We run public canteens and restaurants for universities, and we are short of floor staff. We invite tenders for a self-driving robot that carries meals from the kitchen to the tables.

1. Supply 1,000 a year, at a middle price.
2. Carry three table orders per trip, each up to 10 kg, on separate open levels. Each level needs a lift-out tray of at least 280 x 350 mm over its rim, with 160 mm clear for dishes.
3. Travel at 1.2 m/s on level floors, climb 5 degree ramps and cross 10 mm thresholds.
4. Turn round within an 800 mm aisle. Stay under 1,450 mm tall, so that staff see over it.
5. Find its own way, notice people, table edges and stairs, and show guests which order is theirs.
6. Run 10 hours on a charge and recharge within 4 hours at our existing docks. These supply 29.2 V, 8 A through two contacts on the centre line, 109 and 136 mm above the floor, with an infrared beacon at 215 mm.
7. Provide an emergency stop to ISO 13850 that halts it within 1 m from full speed on the level. Without power it must hold still on the ramp, yet one person must be able to roll it clear when it is switched off or flat.
8. Survive a guest leaning on a level's edge (200 N), a blow on the stop (200 N) and a sideways shove at the top (120 N).
9. Weigh under 60 kg, so that two people can lift it.
10. Keep spills off the electrics and all cables inside.
11. The maker will be an assembler of indoor service machines. Its tooling money stretches to short-run tools only, and its staff assemble by hand and don't set up mechanisms. Battery and electronics must come out with the robot standing.

**Design reasoning**

The payload is 30 kg. I budget 49.1 kg for the machine, but my tally of the pieces comes to about 53 kg, so I size for 83 kg loaded. On 5 degrees that pulls back with 83 x 9.81 x sin 5° = 71 N. The aisle limits the width, and the tall load wants a wide stance. That conflict runs through the whole design.

**Grip that doesn't depend on the load**

A round base with two driven wheels on its cross axis turns on the spot. Putting the drive 100 mm behind the middle would simplify the front, but a 500 mm base would then sweep a radius of 250 + 100 = 350 mm and leave 50 mm each side in the aisle, and the wider base proposed below couldn't turn there at all. With a central axle the outermost points are the charging contacts at 253 mm, so it turns in about 507 mm.

Four casters carry the payload. Driven wheels bolted rigidly between them would hang in the air over any dip, so each gets its own spring. A trailing arm is the cheap way, but the drive force at the floor then adds load to the tyre in one direction and takes it off in the other. I use an upright slide: a carrier on two 12 mm rods, 96 mm apart, in flanged ball bushings. Travel is 11 mm each way to rubber stops. The 85 mm rods fix both the preload and the stops, so neither needs setting.

The spring gives 6 N/mm and is squeezed 16 mm, or 96 N. With about 38.5 N of wheel and carrier, each tyre bears some 134 N, and the pair 269 N. Holding on the ramp needs a friction of 71 / 269 = 0.26.

The wheels are bought 165 mm hub motors, rated 5 N m and 9 N m peak, with no reducer. Climbing while speeding up at 0.5 m/s² takes 71 + 42 + about 15 N of rolling drag, or 128 x 0.0825 / 2 = 5.3 N m each. That is just over the rating, but only for seconds; a steady climb takes 3.5 N m. The spring-applied brakes give 4 N m each, against 71 x 0.0825 / 2 = 2.9 N m to hold.

A small roller ahead of the front casters hangs 5 mm off the floor. It meets a 10 mm threshold first and lifts the front, which leaves the casters about 6 mm to climb if the threshold is at least some 90 mm wide. Off a narrower one the roller drops too soon.

**A narrow tower that gets leaned on**

A single rear column would block one side and cantilever every tray. Two side pillars leave front and back open. Each is a 20 x 60 mm three-cell aluminium extrusion, sawn and drilled, on a folded 5 mm steel foot. A folded aluminium crossbar ties the tops. It is thin and stiffens the frame little, so I treat each upright as a cantilever: 60 N x 852 mm above the upper foot bolts gives 51 N m. Through the bolt holes that is 51,000 / 2,320 = 22 MPa against a yield of 170 MPa, each foot's fold takes 60 x 955 / 500 = 115 MPa of its 235, and the upright's own bending moves the top about 6 mm; the feet add to that.

The shelves are ribbed PC-ABS mouldings on 4 mm steel brackets with tongues 148 mm wide. A guest's 200 N at the edge acts 126 mm beyond the tongue. I get 25,200 / 580 = 43 MPa in the shelf's ribs if I ignore its rim. That is near enough to the material's limit to need a test.

A blow on the stop switch passes through four pins under the cap into the crossbar, so the thin cap doesn't take it alone.

**Eyes, supply and stopping**

The lidar hangs upside down in a slot round the front of the base. The slot's back wall and the step for the power switch leave it about 227 of its 270 degrees. A lidar on the head would see further round but miss feet and chair legs. The low lidar's flat scan misses table tops, so a depth camera looks 20 degrees upward from just below the slot. Two sensors look down ahead of the casters for stairs. They see an edge 90 mm before the casters reach it, so near mapped stairs the robot creeps at 0.25 m/s, stopping in 0.03 m. From full speed it needs 1.2² / (2 x 1) = 0.72 m, so an unmapped edge is left to the depth camera, which sees the floor from 1 m on: to be tested. Lamps beside each tray and a 7 inch display tell guests which order is theirs.

The docks' 29.2 V suits an eight-cell lithium iron phosphate battery. At 25 Ah it would run for 640 Wh / 65 W = 9.8 h, just short of the ten. I take 25.6 V, 28 Ah, and lay its 7.3 kg on the bottom plate.

The stop switch drops a self-holding relay. The motor driver then brakes at 1 m/s², and after 0.1 s a second relay cuts the motor supply and drops the brakes, whatever the software does. They bite within 0.2 s of the blow. A delay of 1.7 s would let the driver finish a gentler stop, but if it failed to brake, the robot would run on for 2 m. A held button under the head lets the brakes off for pushing. It is fed ahead of the power switch, and the converters shut down at 23 V to leave it a reserve. With the battery out, cut off at 20 V or its fuse blown, the button would be dead, so a socket beside it takes a small 24 V pack, which is to come with the robot but isn't in the model yet.

**What a thousand a year pays for**

The skins have bosses, laps and grilles. Thermoformed sheet would need the bosses and laps glued on, so I mould them, 3 mm thick with draft, in aluminium tools. The base splits into front and rear skirts, which slide on to the bottom plate's rim. Only the front one needs slides in its tool. Plates, walls and brackets are laser-cut and mostly folded, which needs no dedicated tools. The wheel carriers are milled from bar because both bushing seats must be parallel. Motors, casters, bushings, computers and sensors are bought.

Head supply, data, stop loop and brake release climb inside the right pillar, and lamp wires climb both. Each motor lead leaves its hollow axle in a slack loop that follows the suspension.

Assembly goes upward: casters and roller on the bottom plate, battery walls, rods, carriers, springs and motors, then deck, uprights, waist and bin, then brackets, crossbar, pillar skins and shelves. The head shells, board racks, lidar, battery and skirts go on last, because these are what service removes. With the skirts off, each rack draws out sideways after two screws, and the battery slides out to the rear once its strap is off.

**Against the list**

- Orders: met. The trays measure 320 x 400 mm, with at least 179 mm clear above their floors, and 10 kg in a shelf's middle puts 98 x 252 / 4 / 700 = 9 MPa in its ribs, about a fifth of what a lean does.
- Speed and ramp: met on torque, at 139 rpm for 1.2 m/s. Climbing while speeding up needs a friction of 128 / 269 = 0.48, and a steady climb 0.32, so on a slippery ramp it must start more gently, and below 0.32 it can't climb: grip is to be tested. It keeps to 0.5 m/s there.
- Threshold: to be tested. Rolling at 0.5 m/s it has 83 x 0.5² / 2 = 10 J, against about 3 J to lift the loaded front by 10 mm. From rest and fully loaded I don't expect it to climb. Halted there, it backs off at a creep, for nothing on it looks behind, and takes a run-up of 0.5² / (2 x 0.5) = 0.25 m.
- Aisle and height: met as drawn, at 507 mm, and 1,278 mm over the stop key. The wider base below turns in about 727 mm, which leaves some 36 mm at each side: to be tested.
- Finding its way and seeing obstacles: to be tested. People behind it go unseen, so a rear range sensor must be added. Showing guests their order: met, with two lamps over each tray.
- Running time: 717 Wh / 65 W = 11 h on paper. Charging takes 28 / 8 = 3.5 h plus the taper, because both computers sleep at the dock: awake, their 23 W would take 0.9 A of the 8 and make it 3.9 h. Running and charging times are to be tested. The contacts and the infrared receiver stand at the docks' heights.
- Stop: distance met on paper on the level, even if the driver fails to brake. The brakes bite after 0.2 s, and at the 90 kg allowed below, their 97 N then halt it in 0.24 + 90 x 1.2² / (2 x 97) = 0.91 m, given a friction of 97 / 269 = 0.36. That is to be tested, and so is a nod on to the front roller: with only the top tray laden it slows at 97 / 63 = 1.5 m/s². The colours are met: ISO 13850 asks for red on a yellow ground, so the key is red and a yellow label lies round it. It also asks for at least performance level c, which isn't shown: the relay circuit must be worked out to ISO 13849-1.
- Holding and rolling clear: the brakes hold, given a friction of 0.26. The release works switched off or flat, and from the 24 V pack with the battery out, cut off at 20 V or its fuse blown. On the level the robot then rolls at an estimated 15 N. On the ramp, loaded, it takes 71 N more, which could tip it if pushed at the head: to be tested.
- Lean: brackets met, for 100 N on each, 61 mm from the tongue's root and 200 mm off its middle, makes 15 MPa in bending and 25 MPa in twist against a yield of 235 MPa; shelf to be tested. Blow: crossbar met, with 133 MPa in its ends against a yield of 193 MPa; the cap round the switch to be tested. Shove: missed, for the uprights and their feet hold but the robot falls over.
- Mass: met at about 53 kg as drawn, though 4 kg over my own budget. The wider base must add less than 6.8 kg. At 90 kg loaded the ramp pulls back with 90 x 9.81 x sin 5° = 77 N, so holding needs a friction of 77 / 269 = 0.29, and a steady climb 92 / 269 = 0.34.
- Spills: the deck roofs the base's electrics except for two front vents, the lidar's cut-out and the cable holes; to be tested. Cables are all inside.
- Assembly and service: met for battery and electronics; a motor comes out downward, so for that the robot must be laid over. Price and the twelve moulding tools: not costed, and to be worked out before release.

The weak spot is steadiness. The casters stand only 120 mm to each side. Empty, they bear 522 − 269 = 253 N, so 253 x 0.12 / 1.2 = 25 N at the head lifts two of them, and about 50 N overturns the robot. The frame survives a 120 N shove, but the robot falls over. Set much further out, the casters would strike the skirt or the tyres as they swivel. A wider base would help and could still turn in the aisle. The 500 mm drawn leave about 145 mm at each side, with the battery and motors low. Under a 120 N shove the near driven wheel still bears its 134 N only 0.19 m out, so the tipping line must lie at least (120 x 1.27 − 134 x 0.19) / (522 − 134) = 0.327 m out, and rollers just off the floor must ring a base of some 720 mm. Threshold clearance, the driven wheels' grip at the foot of a ramp and mass are to be worked out, and the shove is to be tested.

**Not yet in the model that follows**

- Holding up its release: stance, rear sensor, 24 V pack.

design.py (build123d, millimetres) builds the pieces and their assembly, and ends with product, the parts list, where each made piece names the folder of its shop programs. Its other words: bodies: what moves as one, the first standing still; joins: how the copies of a body hold; joints: a tree, each at 0 in the pose drawn; stops: copies that meet at the end of a range; rolls: how it runs on the floor; springs: their two ends; cables: drawn only; order: each copy with the way it comes from, and how far; show: about six seconds of the product at work; along: threaded on before the wire is fixed; carries: the load of its use; yearly: how many are made in a year; spec: the ratings, loads, sizes and flows of such a product; drives: what moves each axis; tools: tool points with their payload. Part 1 of 3:

FILE: design.py
"""Restaurant tray robot: a round base on two sprung hub motors, two pillars, three trays and a head. It faces -y."""
import math
from functools import cache

from build123d import *


# ---------------------------------------------------------------- skin
BASE_R = 250
HEIGHT = 1272
WALL = 3  # all shells
GAP = 0.5  # seams between shells
DRAFT = 1
SKIRT_Z, WAIST_Z, PILLAR_Z, NECK_Z = 36, 300, 462, 1084
WAIST_TOP_R = 243
WIDE_GAP = 1  # above and below the waist, for the scatter of large mouldings that hang on different plates
FLANGE_R = 240  # the skirts' flange closes the seam under the waist and falls outward; nothing has to fit on it
LAP, LAP_T, LAP_PLAY = 6, 1.3, 0.2  # tongues that lap behind a seam
BIN_RIB_XS, BIN_RIB_Z, BIN_RIB_PLAY = (-110, -40, 40, 110), 312, 0.6  # they back the waist's rim under the bin
EDGE_X, LINER_X = 210, 189  # where cover and liner meet; the liner's inner face
SLOT_SECTION = [(254, 205), (234, 214), (150, 217.5), (150, 249.5), (254, 253)]  # radius, z
SLOT_APEX, SLOT_END = (40, -156), (260, -22)  # the slot's V-shaped back wall, which leaves the lidar about 230 of its 270 degrees
SCOOP_Y, SCOOP_Z, SCOOP_TILT = -239, 196, 20
CAMERA_EYES, CAMERA_DROP = (-28, 0, 26), 10  # x of the three holes; how far they lie under the scoop's middle
CAMERA_RIM = 1.2  # their countersinks
BAND_Z, OVAL = 274, (52, 27)
BLANK_ANGLES, BLANK_DEPTH = (-74, -37, 37, 74), 0.8  # moulded in as shallow recesses
DOCK_PANEL, DOCK_Z, DOCK_Y = (32, 152), 156, 248.5
CONTACT_ZS, BEACON_Z = (109, 136), 215
POWER_SWITCH, SWITCH_FACE = (-84, -164, 234), 34  # a 16 mm panel hole beside the lidar, on a step of the slot's wall that a 70 mm finger reaches
PINHOLE_D, PINHOLE_Z, REAR_PINHOLE_X = 3, 155, 55
WAIST_GRILLE_PITCH, LINER_GRILLE_PITCH = 10, 6  # from ring to ring; a ring has one hole for each mm of its radius
WAIST_GRILLE_ANGLE, WAIST_GRILLE_Z, LINER_GRILLE_Z = -79, 342, 992
WAIST_SPEAKER_D, PILLAR_SPEAKER_D = 68, 44
# The U of the bin as x, z: in its middle, and at its rim on the waist
U_INNER = [(0, 380), (38, 380), (76, 380), (108, 380.5), (134, 385), (156, 397), (172, 415), (182, 438), (187, 462), (189, 486)]
U_OUTER = [(0, 325), (44, 325.5), (87, 328), (124, 334), (156, 347), (180, 371), (196, 402), (205, 432), (210, 462), (213, 490)]
MAT, MAT_Z = (190, 216, 50), 378.5
BIN_SEAM, BIN_GROOVE = (256, 372, 90), (0.8, 0.5)  # the seam round the bin's platform is moulded in as a groove
# Pillar rows: z, half width, depth of the cover, fullness (0 an arc, 1 square-shouldered)
PILLAR_ROWS = [(462, 122, 33, 0), (540, 116, 32, 0.35), (640, 111, 31.5, 0.7), (760, 107, 31.5, 0.9), (880, 104, 31.5, 1), (990, 102, 31.5, 1), (1084, 100.5, 31.5, 1)]
COVER_TOP = [(1138, 99.5, 31.5), (1173, 99, 31.5), (1195, 98.7, 31.5), (1208, 98, 31.5), (1217, 96, 31), (1224, 92, 30), (1230, 85, 28), (1235, 74, 24), (1238.5, 60, 19), (1240.5, 46, 13)]
SLIT, SLIT_Z = (132, 2.5), 1223
# The head as x, z: its arch below, and its roof above
ARCH = [(0, 1122), (32, 1122), (62, 1122), (90, 1122), (114, 1122), (134, 1122), (150, 1122), (162, 1121.8), (171, 1120.5), (178, 1117.5), (183, 1113), (186.5, 1107), (188.3, 1100), (189, 1092), (189, 1083), (189, 1073)]
ROOF = [(0, HEIGHT), (32, HEIGHT), (64, HEIGHT), (94, HEIGHT), (120, HEIGHT), (141, 1269), (160, 1261), (178, 1250), (196, 1241), (216, 1235), (238, 1222), (254, 1194), (260, 1157), (260, 1120), (260, 1092), (260, 1073)]
HEAD_D = 100
FACE_LEAN = 9
FACE = dict(way=-1, depth=128, low=1135, chin=114, crown=2)
BACK = dict(way=1, depth=121, low=1180, chin=120, crown=0.6)
BROW = [(132, 1253), (180, 1230)]  # the edge between cap and face
VISOR = (6, 2.5)  # the cap's lip over the face: height, and how far it stands out
SHOULDER_RIM = (3, 45)  # a rim closes each shoulder against the rounder top of its pillar cover
PANEL_T = 3
DISPLAY, DISPLAY_UP = (174, 102), 59  # cover glass of a 7 inch display
TOP_PANEL, TOP_Z = (62, 166), 1267.5
TOUCH_Y, STOP_Y, EYE_Y = -54, 2, 58  # panel holes of 16, 22 and 22 mm
STOP_KEY, STOP_STROKE, STOP_TWIST = (50, 44, 10), 4, 45  # a blow latches the key, and only a twist lets it up
STOP_KEY_T, STOP_PROUD = 6, 2  # latched, it still stands above the roof, and clear of the panel's floor
STOP_GROUND, STOP_GROUND_T = (60, 64, 6), 0.2  # a yellow label round the key, between the touch button and the camera
STOP_Z, STOP_BEZEL = 1263.5, 28  # the switch stands in a well under its key
RELEASE_Y, RELEASE_L = 60, 24  # the brake release: a 16 mm button under the arch, where the fingers of a pushing hand lie
PACK_X = -45  # beside it, a socket of the same size for a 24 V pack
CHIN_X, CHIN_Z = 102, 1131  # two pinholes under the face
ARCH_LAPS = {-1: [(0, 110)], 1: [(-105, 90), (105, 90)]}  # middle and width of the front and the rear shell's tongues

# ---------------------------------------------------------------- trays and lamps
TRAY_ZS = (514, 716, 918)  # rims
TRAY, TRAY_DEPTH, TRAY_FLARE, TRAY_WALL, TRAY_LIP = (320, 400, 56), 11, 8, 2.5, 6
NOTCH, NOTCH_X, NOTCH_WEIR = (42, 64, 10), 162, -6  # room for the fingers under the lip, beside each pillar; its weir keeps spills in
SHELF, SHELF_DEPTH, BOW = (374, 416, 70), 26, 13
SHELF_SCREW_Y = 65
SHELF_RIB_XS, SHELF_RIB_YS = (-100, -50, 0, 50, 100), (-165, -115, -SHELF_SCREW_Y, -20, 20, SHELF_SCREW_Y, 115, 165)
SHELF_SCREWS = [(x, y) for x in (-138, 138) for y in (-SHELF_SCREW_Y, SHELF_SCREW_Y)]  # their wells stand on two cross ribs, clear of the finger notches
TONGUE_W, TONGUE_PLAY = 148, 3  # each bracket's tongue bears both wells, and passes a slot in the liner
LAMP, LAMP_UP, LAMP_SCREW_Y, LAMP_SEAT_X = (92, 18), 33, 55, 199
LAMP_BOARD, LAMP_EAR_T, PCB_T = (120, 20), 1.5, 1.6
COVER_SCREW_Y, COVER_SCREW_TOP_Z, BRACKET_BOLT_UP = 74, 1020, 15
COVER_SLOT = (4.6, 7)  # the middle row of screws sets a cover on its liner; the others slide with shrinkage and heat
COVER_HEAD_Z, COVER_HEAD_SLOT = 1189, (4.8, 8)  # one more screw draws each cover's top to its upright

# ---------------------------------------------------------------- chassis
SHEET_T, PLATE_T, DECK_T, BRACKET_T, CROSSBAR_T = 2, 5, 5, 4, 3  # gauges
PLATE_R, PLATE_Z, DECK_Z = 243, 83, 264
PLATE_TOP, DECK_TOP = PLATE_Z + PLATE_T, DECK_Z + DECK_T
FORK_XS, FORK_W, FORK_REACH = (-205, -62, 62, 205), 18, 8  # each skirt slides on to the bottom plate's rim
SKIRT_BRACKET_HOLES = (12, 22)  # from its face
SKIRT_SCREW_X, SKIRT_SCREW_Y, SKIRT_SCREW_Z = 229, -31, 238
SIDE_SCREW_X, SIDE_SCREW_Y, SIDE_SCREW_Z = 249.7, -8, 44  # one at each side holds both skirts
EAR_X, EAR_L, EAR_H = 246.4, 15, 13  # the rear skirt's ear under that screw
BATTERY, BATTERY_Y = (116, 260, 120), -25
BATTERY_TOP = PLATE_TOP + BATTERY[2]
PAD, PAD_FITTED, PAD_CLEAR = (100, 50, 3), 2, 3.5  # foam, squeezed by a third at each end; the battery slides clear of the top one
BAY_X, BAY_FRONT, BAY_STEP, BAY_REAR, FLANGE = 59, -179, -115, 129, 22
BAY_FOOT_SCREWS = [(BAY_X + 13, y) for y in (-160, -25, 110)]
BAY_TOP_SCREWS = [(BAY_X - 11, y) for y in (-98, 110)]
STRAP_W, STRAP_PITCH, STRAP_HOLE, STRAP_Z, TOP_STRAP_Y = 70, 48, 13, 138, -78
RACK_Y, RACK_Z, RACK_W, RACK_END = 20, 188, 132, 200  # board racks, 10 mm over the tyres at full bump
RACK_PITCH, RACK_SCREW_Z = 32, 242  # over the heat sinks, so that each rack draws out sideways with its boards
DECK_VENT, DECK_VENT_AT = (70, 50, 15), (110, -170)  # over the front skirt's shelf; the deck is a closed roof over the electrics
BOARD_X, BOARD, BOARD_HOLES = 138, (100, 114), (90, 104)
BOARD_Z, STACK = RACK_Z + 6, 20
CHASSIS_POSTS = [(s * x, y) for s in (1, -1) for x, y in ((110, -72), (180, 145))]
WAIST_POSTS = [(x, y) for x in (214, -214) for y in (-78, 78)]
BIN_POSTS, BIN_SEAT_Z = [(x, y) for x in (68, -68) for y in (-80, 80)], 371
POST_D, POST_THREAD = 12, 13
WAIST_TAB_Z = PILLAR_Z - WIDE_GAP - WALL
UPRIGHT, UPRIGHT_WEB_Y, UPRIGHT_X, UPRIGHT_TOP = (20, 60, 3), 15, 203, 1216
UPRIGHT_BOLT_Y, FOOT_BOLT_ZS, CROSSBAR_BOLT_ZS = 22, (292, 372), (1176, 1202)
FOOT_SCREWS = [(x, y) for x in (158, 180) for y in (-48, 48)]
RISER = (217, 48)  # where the harness climbs each pillar
CROSSBAR_Z, CROSSBAR_Y, HEAD_SCREW_X, HEAD_SCREW_Z = 1224, 82, 106, 1204
HEAD_POSTS, HEAD_SEAT_Z = [(x, y) for y in (-52, 52) for x in (130, -130)], 1123.5  # the head's shells are screwed on from under the arch
HEAD_PIN_HOLE = 8.4  # takes the rear shell's pin, and with that shell off a driver for the front one
CAP_PROPS = (80, 40)  # four pins take a blow on the stop switch down to the crossbar
CAP_SCREWS = [(x, y) for x in (-150, 150) for y in (-45, 45)]
HEAD_BOARD, HEAD_BOARD_HOLES = (130, 90), (120, 80)
LIDAR_Y, LIDAR_W, LIDAR_LOW, LIDAR_NECK, LIDAR_TOP = -190, 60, 221, 258, 300
LIDAR_SCREWS = [(-22, -16), (22, 16)]
HANGER_SCREWS = [(x, LIDAR_Y + y) for x in (-52, 52) for y in (-14, 14)]
RANGER_SCREW_X, RANGER_SEAT_Y = 38, -236
# The camera stands square to the scoop and sees from 11 degrees down to 51 up: the floor from 1 m on, a table's edge until 0.46 m
CAMERA, CAMERA_SCREW_X, CAMERA_GAP = (90, 24, 24), 25, 1.5
STAND_Y, STAND_W, STAND_NECK = -224, 76, 36  # its neck passes between the roller's front bolts
CLIFF_SENSORS = [(90, -208), (-90, -208)]  # they look down ahead of the casters
ROLLER_Y, ROLLER_Z, ROLLER_D, ROLLER_W = -210, 25, 40, 22  # 5 mm clear of the floor, it halves a 10 mm step for the casters, and ends a forward pitch at 3 degrees
STAND_BOLTS = [(x, ROLLER_Y + y) for y in (-12, 12) for x in (-27, 27)]  # the rear pair also holds the camera's stand
FUSE_AT, RELAY_AT, RESISTOR_AT = (74, 180), (128, 168), (101, 62)  # all beside the battery's way out to the rear
RESISTOR_HOLES, RESISTOR_FOOT = [(-10.7, -19.85), (10.7, 19.85)], 2.5
# The power board's plugs: the edge that each faces and its place along that edge
PLUGS = {"battery": ("rear", 32), "relay": ("rear", 16), "left lamps": ("rear", -2), "driver": ("rear", -21), "stop": ("outer", 37), "head": ("outer", 25),
         "right lamps": ("outer", 13), "release": ("outer", 1), "computer": ("front", -32), "control": ("front", -9), "switch": ("front", 33)}
MOTOR_LEAD_D, LOOP_X, CLIP_X, CLIP_Y, CLIP_DROP = 7, 94, 80, 72, 6.5  # each motor's lead, its loop and its clip under the rack
CLIP_Z = RACK_Z - SHEET_T - CLIP_DROP
LAMP_PLUG = 38  # on the back of each lamp board
SOCKET_XS, SOCKET = (-32, -16, 0, 16, 32), (13, 16, 12)  # along both ends of each computer
HEAD_FINS, BASE_FINS, FIN = 9, 12, (2, 6, 10)  # the computers' heat sinks; a fin's thickness, pitch and height
FAN = (40, 7)  # the navigation computer's fan is let into its fins, under the driver's way to the rack's screws

# ---------------------------------------------------------------- running gear
WHEEL_D, WHEEL_W, WHEEL_X, RIM_D = 165, 44, 190, 132  # 6.5 inch hub motor
AXLE_Z, AXLE_D, AXLE_FLATS, AXLE_END = WHEEL_D / 2, 17, 14, -66
HUB_BEARING_XS = (-21, 9)  # two 6003 ball bearings, 17 x 35 x 10
# Each wheel slides upright on two rods, so that neither braking nor driving takes load off its tyre
CARRIER_X, CARRIER_W, CARRIER_Y, CARRIER_H = 144, 30, 70, 43
LEAD_IN = 0.4
LUG_Y, LUG_Z, CLAMP_SCREW_Y, CLAMP_T = 26, 76, 17, 8
TRAVEL, BUFFER = 11, (20, 3)  # each way from the level floor, to a rubber buffer on each rod
ROD_Y, ROD_D, ROD_THREAD = 48, 12, 15
ROD_SLOT = (6.2, 7.2)  # a close hole and a slot aim the wheel; the slot's screw is tightened last, with the carrier on
BUSH_D, BUSH_L, BUSH_FLANGE, BUSH_SCREW_Y, BUSH_COUNTERBORE = 21, 57, (42, 27, 6), 16, (7.5, 4.1)  # LMH12LUU
BUSH_TOP = PLATE_TOP + BUFFER[1] + TRAVEL + BUSH_L
CARRIER_TOP, BRIDGE_Z = BUSH_TOP - BUSH_FLANGE[2], BUSH_TOP + TRAVEL + BUFFER[1]  # the rods' length sets the preload and both stops
# 6 N/mm: with its own weight each tyre bears 134 N, so that both hold the loaded robot on 5 degrees (71 N) at a friction of 0.26
SPRING_WIRE, SPRING_D, SPRING_COILS, SPRING_FITTED, SPRING_FREE = 2.5, 22, 9, 55, 71
SEAT_FLANGE, SEAT_SLEEVE, SEAT_SPIGOT, SPRING_POCKET = (25, 3), (16, 24), (10, 4), 23
SPRING_TOP = BRIDGE_Z - SEAT_FLANGE[1]
SPRING_Z = SPRING_TOP - SPRING_FITTED
# Empty, the casters bear 253 N, and two lift at 25 N on the head; the springs then add 9 N for each degree of lean
CASTERS = [(s * x, y) for x, y in ((120, -138), (120, 144)) for s in (1, -1)]  # M10 stems, as far out as they swivel inside the skirt
CASTER_D, CASTER_TRAIL = 65, 20


# ================================================================ helpers
def box(x0, x1, y0, y1, z0, z1):
    return Solid.make_box(x1 - x0, y1 - y0, z1 - z0, Plane((x0, y0, z0)))


def facing(point, way):
    """A place whose z axis points along way."""
    return Plane(point, z_dir=way).location


def cone(point, way, r, length, draft=DRAFT):
    """A boss or core pin that starts with radius r and widens along way."""
    return Solid.make_cone(r, r + length * math.tan(math.radians(draft)), length, Plane(point, z_dir=way))


def well(floor, way, r, length, t):
    """A drafted recess for a screw's head or a switch, grown by t."""
    return cone(Vector(floor) - Vector(way) * t, way, r + t, length + t)


def oval(plane, size, length, draft=DRAFT, grow=0):
    """A drafted prism with round ends that widens along the plane's normal."""
    flare = length * math.tan(math.radians(draft))
    with BuildPart() as prism:
        for lift, more in ((0, 2 * grow), (length, 2 * (grow + flare))):
            with BuildSketch(plane.offset(lift)):
                SlotOverall(max(size) + more, min(size) + more, rotation=90 * (size[1] > size[0]))
        loft()
    return prism.part


def tab(point, way, size, length, draft=DRAFT):
    """A drafted tongue or rib that starts with size (level, upright) and narrows along the level direction way."""
    with BuildPart() as prism:
        with BuildSketch(Plane(point, x_dir=Vector(0, 0, 1).cross(Vector(way)), z_dir=way)):
            Rectangle(*size)
        extrude(amount=length, taper=draft)
    return prism.part


def pocket(point, size, length, draft=DRAFT, grow=0):
    """A drafted recess with round corners, whose floor lies grow under point."""
    with BuildPart() as prism:
        with BuildSketch(Plane(Vector(point) - (0, 0, grow))):
            RectangleRounded(size[0] + 2 * grow, size[1] + 2 * grow, size[2] + grow)
        extrude(amount=length + grow, taper=-draft)
    return prism.part


def corners(size):
    return [(x * size[0] / 2, y * size[1] / 2) for x in (-1, 1) for y in (-1, 1)]


def grille(pitch):
    return [(0, 0)] + [(r * math.cos(2 * math.pi * k / r), r * math.sin(2 * math.pi * k / r)) for r in (pitch, 2 * pitch, 3 * pitch) for k in range(r)]


def radial(angle, r, z):
    """The plane that faces outward on the base, angle degrees to the right of the front."""
    a = math.radians(angle)
    return Plane((r * math.sin(a), -r * math.cos(a), z), x_dir=(math.cos(a), math.sin(a), 0), z_dir=(math.sin(a), -math.cos(a), 0))


def drum(r, low, high):
    return Solid.make_cylinder(r, high - low, Plane.XY.offset(low))


def inset(points, t):
    """An open polyline moved by t to its left."""
    ways = [Vector(b[0] - a[0], b[1] - a[1]).normalized() for a, b in zip(points, points[1:])]
    moved = []
    for point, before, after in zip(points, ways[:1] + ways, ways + ways[-1:]):
        way = (before + after) / (1 + before.dot(after))
        moved.append((point[0] - t * way.Y, point[1] + t * way.X))
    return moved


def left_and_right(half):
    return [(-x, z) for x, z in half[:0:-1]] + list(half)


def fore_and_aft(half):
    return [(u, -y) for u, y in half[:0:-1]] + list(half)


def blend(a, b, share):
    return [(p[0] + (q[0] - p[0]) * share, p[1] + (q[1] - p[1]) * share) for p, q in zip(a, b)]


def across(a, b, poles):
    """Poles (u, y) laid in the plane that holds y and the line from a to b, both given as x, z."""
    way = Vector(b[0] - a[0], 0, b[1] - a[1]).normalized()
    return [Vector(a[0], y, a[1]) + way * u for u, y in poles]


def curve(poles):
    spans = len(poles) - 3
    return Edge.make_bspline(poles, [0] * 3 + [k / spans for k in range(spans + 1)] + [1] * 3, 3)


def closed(poles, *bends):
    path = [poles[-1], *bends, poles[0]]
    return Wire([curve(poles), *(Edge.make_line(p, q) for p, q in zip(path, path[1:]))])


def folded(points, t):
    """The section of a sheet of thickness t that lies left of a polyline, with inside bends of radius t."""
    other = inset(points, t)
    with BuildSketch() as section:
        Polygon(*points, *other[::-1], align=None)
        for a, b, c, mate in zip(points, points[1:], points[2:], other[1:]):
            turns_left = (b[0] - a[0]) * (c[1] - b[1]) > (b[1] - a[1]) * (c[0] - b[0])
            for corner, r in ((b, 2 * t if turns_left else t), (mate, t if turns_left else 2 * t)):
                fillet(section.vertices().sort_by_distance(corner)[0], r)
    return section.face()


def bore(points, way, d, depth):
    """Plain holes that start at points and run along way."""
    return [Solid.make_cylinder(d / 2, depth, Plane(p, z_dir=way)) for p in points]


def countersinks(points, way, d, depth):
    """90 degree lead-ins of holes that start at points and run along way."""
    return [Solid.make_cone(d / 2 + depth + 1, d / 2 - 1, depth + 2, Plane(Vector(p) - Vector(way), z_dir=way)) for p in points]


def upright_slot(x, y, z, size, length, draft=0, grow=0):
    """A slot for a screw that lies along x; it starts at x and runs toward the robot's middle."""
    return oval(Plane((x, y, z), x_dir=(0, -1, 0), z_dir=(-1, 0, 0)), size, length, draft, grow)


def through(points, d):
    """Upright holes through everything."""
    return bore([(x, y, -100) for x, y in points], (0, 0, 1), d, 1500)


# ================================================================ the skin: each body lies t inside the outer face
def slot_body(t):
    ring = Solid.revolve(Face(Wire.make_polygon([(0, r, z) for r, z in inset(SLOT_SECTION, t)])), 360, Axis.Z)
    (x, y, _), slope = POWER_SWITCH, (SLOT_END[1] - SLOT_APEX[1]) / (SLOT_END[0] - SLOT_APEX[0])
    root = x - SWITCH_FACE / 2 - 2
    step = [(root, SLOT_APEX[1] - slope * (root + SLOT_APEX[0])), (x - SWITCH_FACE / 2, y), (x + SWITCH_FACE / 2, y)]
    wall = inset([(-SLOT_END[0], SLOT_END[1]), *step, (-SLOT_APEX[0], SLOT_APEX[1]), SLOT_APEX, SLOT_END], t)
    return ring & Solid.extrude(Face(Wire.make_polygon([(x, y, 190) for x, y in (*wall, (260, -270), (-260, -270))])), (0, 0, 80))


SCOOP = Plane((0, SCOOP_Y, SCOOP_Z), x_dir=(1, 0, 0), z_dir=(0, -math.cos(math.radians(SCOOP_TILT)), math.sin(math.radians(SCOOP_TILT))))


def scoop_body(t):
    with BuildPart() as scoop:
        for lift, width, height, r in ((-t, 112, 68, 30), (20, 196, 88, 41)):
            with BuildSketch(SCOOP.offset(lift)):
                with Locations((0, 15)):
                    RectangleRounded(width + 2 * t, height + 2 * t, r + t)
        loft()
        add(box(-120, 120, -270, -200, 150, 230), mode=Mode.INTERSECT)
    return scoop.part


def skirt_body(way, t, past=0):
    """The round base; way -1 has the front's recesses, 1 the rear's."""
    with BuildPart() as body:
        add(drum(BASE_R - t, SKIRT_Z - past, WAIST_Z + past))
        if way < 0:
            add([slot_body(t), scoop_body(t)], mode=Mode.SUBTRACT)
            add([well((x, SKIRT_SCREW_Y - WALL, SKIRT_SCREW_Z), (0, -1, 0), 4.3, 20, t) for x in (-SKIRT_SCREW_X, SKIRT_SCREW_X)], mode=Mode.SUBTRACT)
        else:
            add(oval(radial(180, DOCK_Y - t, DOCK_Z), DOCK_PANEL, 10, 5, t), mode=Mode.SUBTRACT)
    return body.part


def waist_r(z):
    return BASE_R - (BASE_R - WAIST_TOP_R) * (z - WAIST_Z) / (PILLAR_Z - WAIST_Z)


def waist_body(t, low=WAIST_Z + WIDE_GAP, high=PILLAR_Z - WIDE_GAP):
    return Solid.make_cone(waist_r(low) - t, waist_r(high) - t, high - low, Plane.XY.offset(low))


def u_opening(grow):
    edge = Edge.make_spline([Vector(x, -300, z) for x, z in inset(left_and_right(U_OUTER), -grow)])
    return Solid.extrude(Face(Wire([edge, Edge.make_line(edge @ 1, edge @ 0)])), (0, 600, 0))


def liner_poles(depth, half):
    return [(depth * u, half * y) for u, y in ((0, 0), (0, 0.25), (0.03, 0.5), (0.07, 0.68), (0.12, 0.8), (0.25, 0.92), (0.6, 0.985), (1, 1))]


@cache
def bin_body(t):
    """Its top runs on past the waist, which trims it."""
    sections = []
    for a, b in zip(left_and_right(U_INNER), left_and_right(U_OUTER)):
        depth, half = math.dist(a, b), math.sqrt(waist_r(b[1]) ** 2 - b[0] ** 2)
        floor = [(depth * u, half * y) for u, y in ((0, 0), (0, 0.3), (0, 0.5), (0, 0.57), (0.1, 0.63), (0.5, 0.74), (0.8, 0.88), (1, 1))]
        side = min(1, max(0, (abs(a[0]) - 100) / 87)) ** 2
        *poles, rim = blend(floor, liner_poles(depth, half), side)
        beyond = Vector(rim) + (Vector(rim) - Vector(poles[-1])).normalized() * 2 * WALL
        poles = inset(fore_and_aft([*poles, (beyond.X, beyond.Y)]), -t)
        sections.append(closed(across(a, b, poles), *across(a, b, [(depth + 25 + 2 * t, half + 5 - t), (depth + 25 + 2 * t, t - half - 5)])))
    with BuildPart() as body:
        add(Solid.make_loft(sections))
        with BuildSketch(Plane.XY.offset(MAT_Z - t)):
            RectangleRounded(MAT[0] + 1 + 2 * t, MAT[1] + 1 + 2 * t, MAT[2] + t)
        extrude(amount=12, taper=-3, mode=Mode.SUBTRACT)
        add([well((x, y, BIN_SEAT_Z + WALL), (0, 0, 1), 6, 8, t) for x, y in BIN_POSTS], mode=Mode.SUBTRACT)
    return body.part


BRACKET_ZS = [z - SHELF_DEPTH for z in TRAY_ZS]  # top of each bracket's tongue
BRACKET_X = UPRIGHT_X - BRACKET_T
COVER_SCREWS = [(y, z) for z in (*(z + BRACKET_BOLT_UP for z in BRACKET_ZS), COVER_SCREW_TOP_Z) for y in (-COVER_SCREW_Y, COVER_SCREW_Y)]


def liner_body(t):
    sections = []
    for z, half, _, full in PILLAR_ROWS:
        x = LINER_X - 2 * (1 - full) ** 4
        poles = across((x, z), (x + 1, z), inset(fore_and_aft(liner_poles(EDGE_X + 1 - x, half)), -t))
        sections.append(closed(poles, Vector(EDGE_X + 15, poles[-1].Y + 1, z), Vector(EDGE_X + 15, poles[0].Y - 1, z)))
    return Solid.make_loft(sections) - [upright_slot(BRACKET_X - WALL + t, y, z, COVER_SLOT, 15 + t, DRAFT, 1.9 + t) for y, z in COVER_SCREWS]


@cache
def cover_body(t):
    arc = [(1.04, 0), (0.92, 0.345), (0.58, 0.68), (0.22, 0.9), (0, 1)]
    square = [(1.01, 0), (0.97, 0.45), (0.84, 0.84), (0.5, 0.975), (0, 1)]
    rows = [*PILLAR_ROWS, *((*row, 1) for row in COVER_TOP)]
    wide, deep = (inset([(row[k], row[0]) for row in rows], t) for k in (1, 2))
    sections = []
    for (z, _, _, full), (half, z_wide), (depth, z_deep) in zip(rows, wide, deep):
        z = (z_wide + z_deep) / 2 if z > NECK_Z else z
        half += (1.7 - 0.8 * t) * (1 - full)
        lean = max(0, z - COVER_TOP[2][0]) / 700
        sections.append(closed([Vector(EDGE_X - 1 + (depth + 1) * u, half * y, z - lean * depth * u) for u, y in fore_and_aft(blend(arc, square, full))]))
    return Solid.make_loft(sections)


def head_depth(panel, x, z):
    """How far the head stands out: flat behind a panel, and hollowed from there back to the pillars."""
    (x0, z0), (x1, z1) = (panel["chin"], panel["low"]), BROW[1]
    beside = ((abs(x) - x0) * (z1 - z0) - (z - z0) * (x1 - x0)) / math.hypot(x1 - x0, z1 - z0)
    away = max(beside - 8, (z0 - z - 10) * 0.6, abs(x) - x1 - 6, 0)
    flat = panel["depth"] - (z - z0) * math.tan(math.radians(FACE_LEAN))
    return HEAD_D + (flat - HEAD_D) * max(0, 1 - away / 46) ** 2


@cache
def head_body(t):
    sections = []
    for a, b in zip(inset(left_and_right(ARCH), t), inset(left_and_right(ROOF), -t)):
        length = math.dist(a, b)
        side = min(1, max(0, (abs(a[0]) - 110) / 70))
        low, high = 11 + 9 * side - t / 2, 16 - t / 2
        steps = [low + (length - low - high) * k / 7 for k in range(8)]
        halves = []
        for panel in (FACE, BACK):
            crown = panel["crown"] + (7 - panel["crown"]) * side
            face = [(u, head_depth(panel, p.X, p.Z) - t) for u, p in zip(steps, across(a, b, [(u, 0) for u in steps]))]
            near, far = face[0][1], face[-1][1]
            under = [(0, 0), (0.6, 0.3 * near), (1.4, 0.62 * near), (2.2, near - 1.1 * low), (0.3 * low, near - 0.15 * low)]
            over = [(length - crown - 0.25 * (high - crown), far - 0.3 * high), (length - crown, far - 1.5 * high), (length - 0.35 * crown, 0.4 * far), (length, 0)]
            halves.append(curve(across(a, b, [(u, panel["way"] * y) for u, y in (*under, *face, *over)])))
        sections.append(Wire(halves))
    return Solid.make_loft(sections)


def panel_plane(panel):
    lean, way = math.radians(FACE_LEAN), panel["way"]
    return Plane((0, way * panel["depth"], panel["low"]), x_dir=(-way, 0, 0), z_dir=(0, way * math.cos(lean), math.sin(lean)))


def panel_outline(panel, grow=0):
    half = [(panel["chin"], 0), *((x, (z - panel["low"]) / math.cos(math.radians(FACE_LEAN))) for x, z in BROW[::-1])]
    with BuildSketch() as outline:
        Polygon(*half, *((-x, y) for x, y in half[::-1]), align=None)
        fillet(outline.vertices().group_by(Axis.Y)[0], 60)
        fillet(outline.vertices().group_by(Axis.Y)[-1], 40)
        fillet(outline.vertices().group_by(Axis.X)[0] + outline.vertices().group_by(Axis.X)[-1], 3)
        if grow:
            offset(amount=grow)
    return outline.face()


def cap_zone(grow=0):
    """The part of the head that is its cap."""
    half = [*BROW, (BROW[1][0] + 32, BROW[1][1] + 64)]
    with BuildSketch() as outline:
        Polygon(*half, *((-x, z) for x, z in half[::-1]), align=None)
        fillet(outline.vertices().filter_by(lambda v: abs(abs(v.X) - BROW[0][0]) < 1), 40)
        if grow:
            offset(amount=grow, kind=Kind.INTERSECTION)
    return Solid.extrude(Plane.XZ.offset(200) * outline.face(), (0, 400, 0))


def shell_body(panel, t):
    """The head with the pocket for one panel."""
    return head_body(t) - Solid.extrude(panel_plane(panel).offset(-PANEL_T - t) * panel_outline(panel, 0.4 + t), (0, 25 * panel["way"], 0))


def cap_body(t):
    return head_body(t) - oval(Plane((0, STOP_Y, TOP_Z - t)), TOP_PANEL, 10, 10, t) - well((0, STOP_Y, STOP_Z), (0, 0, 1), STOP_BEZEL / 2 + 1, 10, t)


def tray_outline(size, grow):
    """A rounded rectangle with bowed ends."""
    x, y = size[0] / 2 + grow, size[1] / 2 + grow
    with BuildSketch() as outline:
        with BuildLine():
            for s in (1, -1):
                ThreePointArc((-x, s * (y - BOW)), (0, s * y), (x, s * (y - BOW)))
                Line((s * x, BOW - y), (s * x, y - BOW))
        make_face()
        fillet(outline.vertices(), size[2] + grow)
    return outline.face()


def dish(size, *levels):
    """A ruled body through tray outlines, each given as z and how far it is grown."""
    return Solid.make_loft([Pos(0, 0, z) * tray_outline(size, grow).outer_wire() for z, grow in levels], ruled=True)


def tray_body(t):
    slope = TRAY_FLARE / TRAY_DEPTH
    return dish(TRAY, (t - TRAY_DEPTH, slope * t - TRAY_FLARE - TRAY_LIP - 1.2 * t), (2, 2 * slope - TRAY_LIP - 1.2 * t))


def shelf_body(t):
    """z = 0 is the tray's rim. The rim of the shelf rises to a wing at each pillar."""
    with BuildPart() as body:
        add(dish(SHELF, (-TRAY_DEPTH - 3, -t), (-6, -0.5 - t), (6, -8 - t)))
        with BuildSketch(Plane.YZ):
            wing = inset([(-250, -3), (-128, -3), (-100, 2), (100, 2), (128, -3), (250, -3)], -t)
            Polygon((-250, -30), (250, -30), *wing[::-1], align=None)
        extrude(amount=200, both=True, mode=Mode.INTERSECT)
        add(dish(TRAY, (-TRAY_DEPTH - t, 0.6 - TRAY_FLARE - TRAY_LIP + 0.5 * t), (8, 6.5 - TRAY_LIP + 1.2 * t)), mode=Mode.SUBTRACT)
        add(dish(TRAY, (-3 - t, 0.6 + t), (8, 1.6 + t)), mode=Mode.SUBTRACT)  # room for the tray's lip
    return body.part


# ================================================================ moulded pieces
def fork(x, way):
    """Two drafted prongs with lead-ins: the upper rests on the bottom plate's rim, the lower passes under it."""
    slope = math.tan(math.radians(0.6))
    near, far = (math.sqrt(PLATE_R ** 2 - (abs(x) + s * FORK_W / 2) ** 2) for s in (1, -1))
    tip, prongs = near - FORK_REACH, []
    for s, face in ((1, PLATE_TOP), (-1, PLATE_Z - 0.3)):
        with BuildPart() as prong:
            for y, lead_in in ((tip, 1), (tip + 3, 0), (far + 15, 0)):
                inner, outer = slope * (far - y) + lead_in, 2.4 + slope * (y - tip)
                with BuildSketch(Plane.XZ.offset(-way * y)):
                    with Locations((x, face + s * (inner + outer) / 2)):
                        Rectangle(FORK_W + 2 * slope * (y - far), outer - inner)
            loft(ruled=True)
            add(drum(BASE_R - 1, SKIRT_Z, WAIST_Z), mode=Mode.INTERSECT)
        prongs.append(prong.part)
    return prongs


def skirt_laps(cut):
    """The rear skirt's tongue and ear at each side seam, or the front skirt's rebates for them."""
    inner, laps = BASE_R - WALL, []
    for s in (1, -1):
        for x, z, high, length, play in ((inner, (SKIRT_Z + WAIST_Z - WALL) / 2, WAIST_Z - SKIRT_Z - WALL - 2, LAP, LAP_PLAY), (EAR_X, SIDE_SCREW_Z, EAR_H, EAR_L, 0.03)):
            low, outer = (x - 2, inner + LAP_T + play) if cut else (x, inner + LAP_T)
            laps.append(tab((s * (low + outer) / 2, GAP / 2, z - cut), (0, -1, 0), (outer - low, high + 3 * cut), length + cut, 0.6))
    return laps


def skirt_half(way):
    """One half of the skirt, with its flange under the waist and its forks."""
    with BuildPart() as half:
        add(skirt_body(way, 0))
        add(skirt_body(way, WALL, 5), mode=Mode.SUBTRACT)
        add(drum(BASE_R + 1, WAIST_Z - 1, WAIST_Z + 1), mode=Mode.SUBTRACT)
        with BuildSketch(Plane.XZ):
            Polygon((FLANGE_R, WAIST_Z), (FLANGE_R, WAIST_Z - 1.8), (BASE_R, WAIST_Z - WALL), (BASE_R, WAIST_Z - 0.5), align=None)
        revolve(axis=Axis.Z)
        add([prong for x in FORK_XS for prong in fork(x, way)])
        add(box(-300, 300, *sorted((way * GAP / 2, way * 300)), 0, 400), mode=Mode.INTERSECT)
    return half.part


SIDE_HOLES = [((s * BASE_R, SIDE_SCREW_Y, SIDE_SCREW_Z), (-s, 0, 0)) for s in (1, -1)]


def drilled(moulding, holes, d):
    """Screw holes that lie across the mould's pull; each is given by its start and its way."""
    with BuildPart() as piece:
        add(moulding)
        add([bore([start], way, d, 2 * WALL)[0] for start, way in holes], mode=Mode.SUBTRACT)
    return piece.part


def front_skirt_moulding():
    with BuildPart() as skirt:
        add(skirt_half(-1))
        add(skirt_laps(cut=1), mode=Mode.SUBTRACT)
        add([box(*sorted((s * SIDE_SCREW_X, s * 300)), -EAR_L, 0, SIDE_SCREW_Z - 4.5, SIDE_SCREW_Z + 4.5) for s in (1, -1)], mode=Mode.SUBTRACT)  # seats of the side screws
        # notch in the slot's ceiling and back wall, for the lidar
        with BuildSketch(Plane.XY.offset(LIDAR_LOW - 2)):
            Polygon((-29.5, LIDAR_Y - 28), (29.5, LIDAR_Y - 28), (31, LIDAR_Y + 45), (-31, LIDAR_Y + 45), align=None)
        extrude(amount=45, mode=Mode.SUBTRACT)
        add(oval(radial(0, BASE_R - 5.5, BAND_Z), OVAL, 8, grow=0.25), mode=Mode.SUBTRACT)
        # the blanks: shallow knock-outs for optional range sensors
        add([oval(radial(a, BASE_R - 2.4, BAND_Z), OVAL, 3, 45, -2) - drum(BASE_R - BLANK_DEPTH, SKIRT_Z, WAIST_Z) for a in BLANK_ANGLES], mode=Mode.SUBTRACT)
        for x in (-RANGER_SCREW_X, RANGER_SCREW_X):
            add(cone((x, RANGER_SEAT_Y, BAND_Z), (0, -1, 0), 3, 9.5))
            add(bore([(x, RANGER_SEAT_Y, BAND_Z)], (0, -1, 0), 2.3, 8.5), mode=Mode.SUBTRACT)
        eyes = [SCOOP.from_local_coords((x, -CAMERA_DROP, 0)) for x in CAMERA_EYES]
        add(bore([eye + Vector(0, -4, 0) for eye in eyes], (0, 1, 0), 10, 12), mode=Mode.SUBTRACT)
        add(countersinks(eyes, -SCOOP.z_dir, 10.8, CAMERA_RIM), mode=Mode.SUBTRACT)
        add(bore([(0, -BASE_R, PINHOLE_Z)], (0, 1, 0), PINHOLE_D, 2 * WALL), mode=Mode.SUBTRACT)
        add(bore([(x, SKIRT_SCREW_Y, SKIRT_SCREW_Z) for x in (-SKIRT_SCREW_X, SKIRT_SCREW_X)], (0, -1, 0), 4.5, WALL), mode=Mode.SUBTRACT)
        add(bore([POWER_SWITCH], (0, 1, 0), 16.2, WALL), mode=Mode.SUBTRACT)
    return skirt.part


def make_front_skirt():
    return drilled(front_skirt_moulding(), SIDE_HOLES, 4.5)


def rear_skirt_moulding():
    with BuildPart() as skirt:
        add(skirt_half(1))
        add(skirt_laps(cut=0))
        add([tab((s * (EAR_X + 0.6), 24, SIDE_SCREW_Z), (0, -1, 0), (1.7, EAR_H + 0.5), 24 - GAP / 2, 0.6) for s in (1, -1)])  # each ear runs out into the wall
        add(bore([(0, DOCK_Y, BEACON_Z)], (0, -1, 0), 16.2, WALL), mode=Mode.SUBTRACT)
        add(bore([(0, DOCK_Y, z) for z in CONTACT_ZS], (0, -1, 0), 5.5, WALL), mode=Mode.SUBTRACT)
        add(bore([(REAR_PINHOLE_X, BASE_R, PINHOLE_Z)], (0, -1, 0), PINHOLE_D, 4 * WALL), mode=Mode.SUBTRACT)
    return skirt.part


def make_rear_skirt():
    return drilled(rear_skirt_moulding(), SIDE_HOLES, 4.5)


WAIST_GRILLE = radial(WAIST_GRILLE_ANGLE, waist_r(WAIST_GRILLE_Z) - WALL, WAIST_GRILLE_Z)


def make_waist():
    with BuildPart() as waist:
        add(waist_body(0))
        add(waist_body(WALL), mode=Mode.SUBTRACT)
        add(u_opening(10) - bin_body(WALL + GAP), mode=Mode.SUBTRACT)  # its rim lies under the bin
        for x, y in WAIST_POSTS:
            lug = box(*sorted((math.copysign(UPRIGHT_X + 2, x), math.copysign(BASE_R, x))), y - 13, y + 13, WAIST_TAB_Z, WAIST_TAB_Z + WALL)
            add(lug & waist_body(1))
        add(bore([(x, y, WAIST_TAB_Z) for x, y in WAIST_POSTS], (0, 0, 1), 5.5, WALL), mode=Mode.SUBTRACT)
        add(bore([WAIST_GRILLE.from_local_coords((u, v, -3)) for u, v in grille(WAIST_GRILLE_PITCH)], (-1, 0, 0), 2, 9), mode=Mode.SUBTRACT)
    return waist.part


def bin_ribs():
    """Each ends just inside the waist, and narrows downward."""
    ribs, top = [], U_INNER[0][1]
    for x in BIN_RIB_XS:
        reach = math.sqrt((waist_r(BIN_RIB_Z + 20) - WALL - BIN_RIB_PLAY) ** 2 - (abs(x) + 1) ** 2)
        ribs += [pocket((x, way * (reach - 8), BIN_RIB_Z), (1.5, 15.5, 0.5), top - BIN_RIB_Z, 0.6) for way in (-1, 1)]
    return ribs


def make_bin():
    """It laps over the waist's rim, so that spills run off outside."""
    with BuildPart() as tub:
        add(bin_body(0) & waist_body(0))
        add(bin_body(WALL) - bin_ribs(), mode=Mode.SUBTRACT)
        with BuildSketch(Plane.XY.offset(U_OUTER[0][1]), mode=Mode.PRIVATE) as seam:
            RectangleRounded(*BIN_SEAM)
            RectangleRounded(BIN_SEAM[0] - 2 * BIN_GROOVE[0], BIN_SEAM[1] - 2 * BIN_GROOVE[0], BIN_SEAM[2] - BIN_GROOVE[0], mode=Mode.SUBTRACT)
        add(extrude(seam.sketch, amount=80, mode=Mode.PRIVATE) - Pos(0, 0, -BIN_GROOVE[1]) * bin_body(0), mode=Mode.SUBTRACT)
        add(bore([(x, y, BIN_SEAT_Z) for x, y in BIN_POSTS], (0, 0, 1), 5.5, WALL), mode=Mode.SUBTRACT)
    return tub.part


def make_cover():
    with BuildPart() as cover:
        add(cover_body(0) & box(EDGE_X, 300, -200, 200, PILLAR_Z + 0.1, HEIGHT))
        add(cover_body(WALL), mode=Mode.SUBTRACT)
        starts = [(BRACKET_X if z == COVER_SCREW_TOP_Z else UPRIGHT_X, y, z) for y, z in COVER_SCREWS]
        head, inside = (UPRIGHT_X + UPRIGHT[0], 0, COVER_HEAD_Z), cover_body(1) & box(EDGE_X, 300, -200, 200, PILLAR_Z, HEIGHT)
        limit = inside + box(190, EDGE_X, -85, 85, PILLAR_Z + 10, NECK_Z)
        add([cone(p, (1, 0, 0), 3.8, 45, 0.6) & limit for p in (*starts, head)])
        add([cone(p, (1, 0, 0), 1.68, (225 if p[2] < LAMP_ZS[0] else 231) - p[0], -0.5) for p in starts] + [cone(head, (1, 0, 0), 1.68, 15.8, -0.5)], mode=Mode.SUBTRACT)
        # ribs along both edges lap inside the liner and keep the seam level
        ribs = [tab((EDGE_X + 30, s * (half - 6), z), (-1, 0, 0), (12, 2.1), 30 + LAP, 0.6) for z, half, _, _ in PILLAR_ROWS[1:-1] for s in (1, -1)]
        behind = liner_body(WALL + 0.3) & box(0, EDGE_X, -200, 200, PILLAR_Z, NECK_Z)
        add([rib & room for rib in ribs for room in (inside, behind)])
        add(oval(Plane((EDGE_X + 5, 0, SLIT_Z), x_dir=(0, 1, 0), z_dir=(1, 0, 0)), SLIT, 35, grow=-0.3), mode=Mode.SUBTRACT)
    return cover.part


LAMP_ZS = [z + LAMP_UP for z in TRAY_ZS]
SPEAKER_SEAT_X = LINER_X + WALL + 2


def inward(x, z):
    """The plane on the +x pillar that faces the trays."""
    return Plane((x, 0, z), x_dir=(0, -1, 0), z_dir=(-1, 0, 0))


def make_liner():
    with BuildPart() as liner:
        add(liner_body(0) & box(0, EDGE_X - GAP, -200, 200, PILLAR_Z + 0.1, NECK_Z - GAP))
        add(liner_body(WALL), mode=Mode.SUBTRACT)
        seats = [(LAMP_SEAT_X, y, z) for z in LAMP_ZS for y in (-LAMP_SCREW_Y, LAMP_SCREW_Y)]
        add([cone(p, (-1, 0, 0), 3, 8) for p in seats])
        add(bore(seats, (-1, 0, 0), 2.3, 7.3), mode=Mode.SUBTRACT)
        add(cone((SPEAKER_SEAT_X, 0, LINER_GRILLE_Z), (-1, 0, 0), 22, 3.5) - cone((SPEAKER_SEAT_X, 0, LINER_GRILLE_Z), (-1, 0, 0), 20.2, 3.5, -DRAFT))
        add([oval(inward(LINER_X + 5, z), LAMP, 8, grow=0.4) for z in LAMP_ZS], mode=Mode.SUBTRACT)
        add([oval(inward(LINER_X + 7, z - BRACKET_T / 2), (TONGUE_W + 2 * TONGUE_PLAY, BRACKET_T + 1.5), 10) for z in BRACKET_ZS], mode=Mode.SUBTRACT)
        datum = BRACKET_ZS[1] + BRACKET_BOLT_UP
        add(bore([(BRACKET_X, y, z) for y, z in COVER_SCREWS if z == datum], (-1, 0, 0), COVER_SLOT[0], WALL), mode=Mode.SUBTRACT)
        add([upright_slot(BRACKET_X, y, z, COVER_SLOT, WALL) for y, z in COVER_SCREWS if z != datum], mode=Mode.SUBTRACT)
        add(bore([(SPEAKER_SEAT_X, y, LINER_GRILLE_Z + z) for y, z in grille(LINER_GRILLE_PITCH)], (-1, 0, 0), 2, 8), mode=Mode.SUBTRACT)
    return liner.part


def arch_laps(way, cut):
    """One shell's tongues along the arch, or the other's rebates for them."""
    low = ARCH[0][1] + WALL / 2 - cut * LAP_PLAY
    high = LAP_T + cut * WALL
    return [tab((x, way * GAP / 2, low + high / 2), (0, -way, 0), (width + cut, high), LAP + cut, 0.6) for x, width in ARCH_LAPS[way]]


def arch_holes(panel):
    return [((x, y, HEAD_SEAT_Z - 1), (0, 0, 1)) for x, y in HEAD_POSTS if y * panel["way"] > 0]


def shoulder_rims(way):
    """One shell's rims, which fill what lies between its own wall and the covers' at each end."""
    outer, inner = (Solid.extrude(cover_body(t).faces().sort_by(Axis.X)[0].moved(Pos(5, 0, 0)), (-10, 0, 0)) for t in (0.5, WALL + 0.5))
    x, z, rims = EDGE_X - GAP - SHOULDER_RIM[0] / 2 - 0.1, COVER_TOP[-1][0] - 0.6 - SHOULDER_RIM[1] / 2, []
    for turn, s in ((0, 1), (180, -1)):  # over the wall a rim narrows away from the parting, and under it toward the parting
        over = tab((s * x, way * GAP / 2, z), (0, way, 0), SHOULDER_RIM, HEAD_D - 10, 0.6)
        under = tab((s * (x + 0.5), way * (HEAD_D + 5), z), (0, -way, 0), (SHOULDER_RIM[0] - 1, SHOULDER_RIM[1]), 35, 0.6)
        rims += [(over & Rot(0, 0, turn) * outer) - head_body(1), (under & head_body(1)) - Rot(0, 0, turn) * inner]
    return rims


def head_shell(panel):
    way = panel["way"]
    with BuildPart() as shell:
        add(shell_body(panel, 0) & box(GAP - EDGE_X, EDGE_X - GAP, *sorted((way * GAP / 2, way * 200)), NECK_Z, HEIGHT + 5))
        add(cap_zone(GAP / 2), mode=Mode.SUBTRACT)
        add(shell_body(panel, WALL), mode=Mode.SUBTRACT)
        add(shoulder_rims(way))
        add(arch_laps(way, 0))
        add(arch_laps(-way, 1), mode=Mode.SUBTRACT)
        for (x, y, _), _ in arch_holes(panel):  # a pad with a ramp under each post, and a seat for its screw
            with BuildSketch(Plane.YZ.offset(x)):
                Polygon(*[(y + way * v, HEAD_SEAT_Z + WALL + z) for v, z in ((-14, -2), (34, -1), (34, 0.3), (-6, -0.1))][::way], align=None)
            extrude(amount=POST_D / 2 + 1, both=True)
            add(tab((x, y + way * 37, HEAD_SEAT_Z - 1.6), (0, -way, 0), (12, 4), 43, 0.6), mode=Mode.SUBTRACT)
    return shell.part


def head_bosses(panel):
    """Where a shell's two bosses meet the crossbar, and their length to the middle of its wall."""
    wall = panel["depth"] - (HEAD_SCREW_Z - panel["low"]) * math.tan(math.radians(FACE_LEAN)) - PANEL_T - WALL / 2
    return [Vector(x, panel["way"] * CROSSBAR_Y, HEAD_SCREW_Z) for x in (-HEAD_SCREW_X, HEAD_SCREW_X)], wall - CROSSBAR_Y


def head_front_moulding():
    feet, length = head_bosses(FACE)
    with BuildPart() as shell:
        add(head_shell(FACE))
        add([cone(p, (0, -1, 0), 3.9, length, 0.6) for p in feet])
        add([cone(p, (0, -1, 0), 1.68, length - 2, -0.5) for p in feet], mode=Mode.SUBTRACT)
        with BuildSketch(panel_plane(FACE).offset(-PANEL_T - WALL - 1), mode=Mode.PRIVATE) as window:
            with Locations((0, DISPLAY_UP)):
                RectangleRounded(DISPLAY[0] - 10, DISPLAY[1] - 8, 3)
        extrude(window.sketch, amount=6, dir=(0, -1, 0), mode=Mode.SUBTRACT)
        add(bore([(x, -FACE["depth"] - 5, CHIN_Z) for x in (-CHIN_X, CHIN_X)], (0, 1, 0), PINHOLE_D, 25), mode=Mode.SUBTRACT)
    return shell.part


def make_head_front():
    return drilled(head_front_moulding(), arch_holes(FACE), 6)


def head_rear_moulding():
    feet, length = head_bosses(BACK)
    pin, r = 2 * CROSSBAR_T, HEAD_PIN_HOLE / 2 - LAP_PLAY
    with BuildPart() as shell:
        add(head_shell(BACK))
        for p in feet:  # hollow pins, with a shoulder and a lead-in
            add([cone(p, (0, 1, 0), r + 1, length, 0.6), cone(p, (0, -1, 0), r, pin - 1, -0.6), cone(p - (0, pin, 0), (0, 1, 0), r - 0.7, 1, 30)])
            add(cone(p - (0, pin, 0), (0, 1, 0), 2.6, pin + length - 2, -0.5), mode=Mode.SUBTRACT)
    return shell.part


def release_seat(x=0):
    """The plane on the underside of the arch that takes the brake release, or at PACK_X the pack's socket."""
    point, normal = head_body(0).find_intersection_points(Axis((x, RELEASE_Y, NECK_Z), (0, 0, 1)))[0]
    return Plane(point, x_dir=(1, 0, 0), z_dir=(0, normal.Y, normal.Z))


def release_holes():
    return [(seat.origin + seat.z_dir, -seat.z_dir) for seat in (release_seat(), release_seat(PACK_X))]


def make_head_rear():
    return drilled(drilled(head_rear_moulding(), arch_holes(BACK), 6), release_holes(), 16.2)


def make_cap():
    with BuildPart() as cap:
        add(cap_body(0) & cap_zone(-GAP / 2))
        add(Solid.extrude(panel_plane(FACE).offset(VISOR[1]) * panel_outline(FACE, VISOR[0]), (0, 10, 0)) & cap_zone(-GAP / 2))
        add(cap_body(WALL), mode=Mode.SUBTRACT)
        feet = [(x, y, CROSSBAR_Z) for x, y in CAP_SCREWS]
        add([cone(p, (0, 0, 1), 3.9, 50, 0.6) & head_body(1) for p in feet])
        add([cone(p, (0, 0, 1), 1.68, 35, -0.5) for p in feet], mode=Mode.SUBTRACT)
        add([cone((x, y, CROSSBAR_Z), (0, 0, 1), 1.6, 50, 0.5) & head_body(1) for x, y in corners(CAP_PROPS)])
        for y, z, d in ((TOUCH_Y, TOP_Z, 16.2), (STOP_Y, STOP_Z, 22.3), (EYE_Y, TOP_Z, 22.3)):
            add(bore([(0, y, z)], (0, 0, -1), d, WALL), mode=Mode.SUBTRACT)
    return cap.part

def make_tray():
    with BuildPart() as tray:
        add(dish(TRAY, (-TRAY_DEPTH, -TRAY_FLARE - TRAY_LIP), (0, -TRAY_LIP)))
        add(dish(TRAY, (-TRAY_WALL, -0.1), (0, 0)))
        add(tray_body(TRAY_WALL), mode=Mode.SUBTRACT)
    return tray.part


def shelf_wells(t):
    return [well((x, y, WALL - SHELF_DEPTH), (0, 0, 1), 4.5, SHELF_DEPTH - TRAY_DEPTH - WALL - t, t) for x, y in SHELF_SCREWS]


def finger_notches(t):
    """Each is a sump up to its weir."""
    sumps = [pocket((s * NOTCH_X, 0, WALL - SHELF_DEPTH), NOTCH, 30, grow=t) for s in (1, -1)]
    return sumps + [pocket((s * (NOTCH_X + 20), 0, NOTCH_WEIR), (NOTCH[0], NOTCH[1] + 2, NOTCH[2]), 12, grow=t) for s in (1, -1)]


def make_shelf():
    under = -TRAY_DEPTH - WALL
    with BuildPart() as ribs:
        for plane, places in ((Plane.XZ, SHELF_RIB_XS), (Plane.YZ, SHELF_RIB_YS)):
            with BuildSketch(plane):
                for p in places:
                    Polygon((p - 0.8, -SHELF_DEPTH), (p + 0.8, -SHELF_DEPTH), (p + 1, under), (p - 1, under), align=None)
            extrude(amount=200, both=True)
        with BuildSketch(Plane.YZ):
            Polygon((-130, -SHELF_DEPTH), (130, -SHELF_DEPTH), (190, under - 2), (191, under), (-191, under), (-190, under - 2), align=None)
        extrude(amount=200, both=True, mode=Mode.INTERSECT)
        add(dish(TRAY, (-SHELF_DEPTH, -12 - TRAY_LIP), (under, -TRAY_FLARE - TRAY_LIP)), mode=Mode.INTERSECT)
    with BuildPart() as shelf:
        add(shelf_body(0))
        add(shelf_body(WALL) - finger_notches(WALL), mode=Mode.SUBTRACT)
        add(ribs.part)
        add(shelf_wells(WALL) + [sump & box(-200, 200, -200, 200, -SHELF_DEPTH, under) for sump in finger_notches(WALL)[:2]])
        add(shelf_wells(0) + finger_notches(0), mode=Mode.SUBTRACT)
        add(through(SHELF_SCREWS, 4.5), mode=Mode.SUBTRACT)
    return shelf.part


LENS_H = LAMP_SEAT_X + LAMP_EAR_T - LINER_X + 1


def lamp_body(t):
    """z = 0 lies on the lamp's board."""
    return oval(Plane.XY.offset(LENS_H - t).rotated((180, 0, 0)), LAMP, LENS_H - t, grow=-0.1 - t)


def make_lamp_lens():
    with BuildPart() as lens:
        with BuildSketch():
            SlotOverall(LAMP_BOARD[0], 10)
        extrude(amount=LAMP_EAR_T)
        add(lamp_body(0))
        fillet(lens.faces().sort_by(Axis.Z)[-1].edges(), 1.2)
        add(lamp_body(LAMP_EAR_T), mode=Mode.SUBTRACT)
        add(through([(-LAMP_SCREW_Y, 0), (LAMP_SCREW_Y, 0)], 3.2), mode=Mode.SUBTRACT)
    return lens.part


# ================================================================ cut pieces
def make_face_lens():
    with BuildPart() as lens:
        with BuildSketch():
            add(panel_outline(FACE))
            with Locations((0, DISPLAY_UP)):
                RectangleRounded(DISPLAY[0] + 0.6, DISPLAY[1] + 0.6, 2, mode=Mode.SUBTRACT)
        extrude(amount=PANEL_T)
    return lens.part


def make_rear_panel():
    with BuildPart() as panel:
        with BuildSketch():
            add(panel_outline(BACK))
        extrude(amount=PANEL_T)
    return panel.part


def make_mat():
    with BuildPart() as mat:
        with BuildSketch():
            RectangleRounded(*MAT)
        extrude(amount=1.5)
    return mat.part


def both_hands(points):
    return [(s * x, y) for s in (1, -1) for x, y in points]


SIDE_BRACKET_SCREWS = both_hands([(EAR_X - back, SIDE_SCREW_Y) for back in SKIRT_BRACKET_HOLES])
RODS = both_hands([(CARRIER_X, -ROD_Y), (CARRIER_X, ROD_Y)])
FUSE_SCREWS, RELAY_SCREW = [(FUSE_AT[0], FUSE_AT[1] + y) for y in (-30, 30)], (RELAY_AT[0], RELAY_AT[1] + 24)
RESISTOR_SCREWS = [(RESISTOR_AT[0] + x, RESISTOR_AT[1] + y) for x, y in RESISTOR_HOLES]
PLATE_TAPS = {3: RESISTOR_SCREWS, 4: SIDE_BRACKET_SCREWS + FUSE_SCREWS + [RELAY_SCREW], 5: both_hands(BAY_FOOT_SCREWS)}


def make_bottom_plate():
    with BuildPart() as plate:
        with BuildSketch():
            Circle(PLATE_R)
            with BuildSketch(mode=Mode.PRIVATE) as opening:
                half = [(90, 14), (CARRIER_X - 20, 14), (CARRIER_X - 20, LUG_Y + 5), (WHEEL_X - 25, LUG_Y + 5), (WHEEL_X - 25, 87), (WHEEL_X + 26, 87)]
                Polygon(*((x, -y) for x, y in half), *half[::-1], align=None)
                fillet(opening.vertices(), 6)
            with PolarLocations(0, 2):
                add(opening.sketch, mode=Mode.SUBTRACT)
            with Locations(*RODS[1::2]):
                SlotOverall(*ROD_SLOT[::-1], rotation=90, mode=Mode.SUBTRACT)
        extrude(amount=PLATE_T)
        add(through(CASTERS, 10.5) + through(CHASSIS_POSTS + STAND_BOLTS, 5.5) + through(CLIFF_SENSORS, 16.2) + through(RODS[::2], ROD_SLOT[0]), mode=Mode.SUBTRACT)
        for d, points in PLATE_TAPS.items():
            add(through(points, d), mode=Mode.SUBTRACT)
    return plate.part


SKIRT_BRACKET_SCREWS = both_hands([(SKIRT_SCREW_X, SKIRT_SCREW_Y + back) for back in SKIRT_BRACKET_HOLES])
DECK_TAPS = {4: HANGER_SCREWS + SKIRT_BRACKET_SCREWS, 5: both_hands(FOOT_SCREWS)}


def make_deck():
    with BuildPart() as deck:
        with BuildSketch():
            Circle(PLATE_R)
            half = [(48, -260), (48, LIDAR_Y - 31), (41, LIDAR_Y - 31), (41, LIDAR_Y + 60)]
            Polygon(*half, *((-x, y) for x, y in half[::-1]), align=None, mode=Mode.SUBTRACT)
            fillet(vertices().filter_by(lambda v: v.Y < 0 and abs(v.X) < 50), 3)
            with Locations(*both_hands([DECK_VENT_AT])):
                RectangleRounded(*DECK_VENT, mode=Mode.SUBTRACT)
            with Locations(*both_hands([RISER])):
                Circle(12, mode=Mode.SUBTRACT)
        extrude(amount=DECK_T)
        add(through(both_hands(BAY_TOP_SCREWS) + CHASSIS_POSTS + WAIST_POSTS + BIN_POSTS, 5.5), mode=Mode.SUBTRACT)
        for d, points in DECK_TAPS.items():
            add(through(points, d), mode=Mode.SUBTRACT)
    return deck.part


def make_axle_clamp():
    with BuildPart() as clamp:
        with BuildSketch():
            RectangleRounded(CARRIER_W, 2 * LUG_Y + 2, 3)
        extrude(amount=CLAMP_T)
        add(through([(0, -CLAMP_SCREW_Y), (0, CLAMP_SCREW_Y)], 6.6), mode=Mode.SUBTRACT)
    return clamp.part
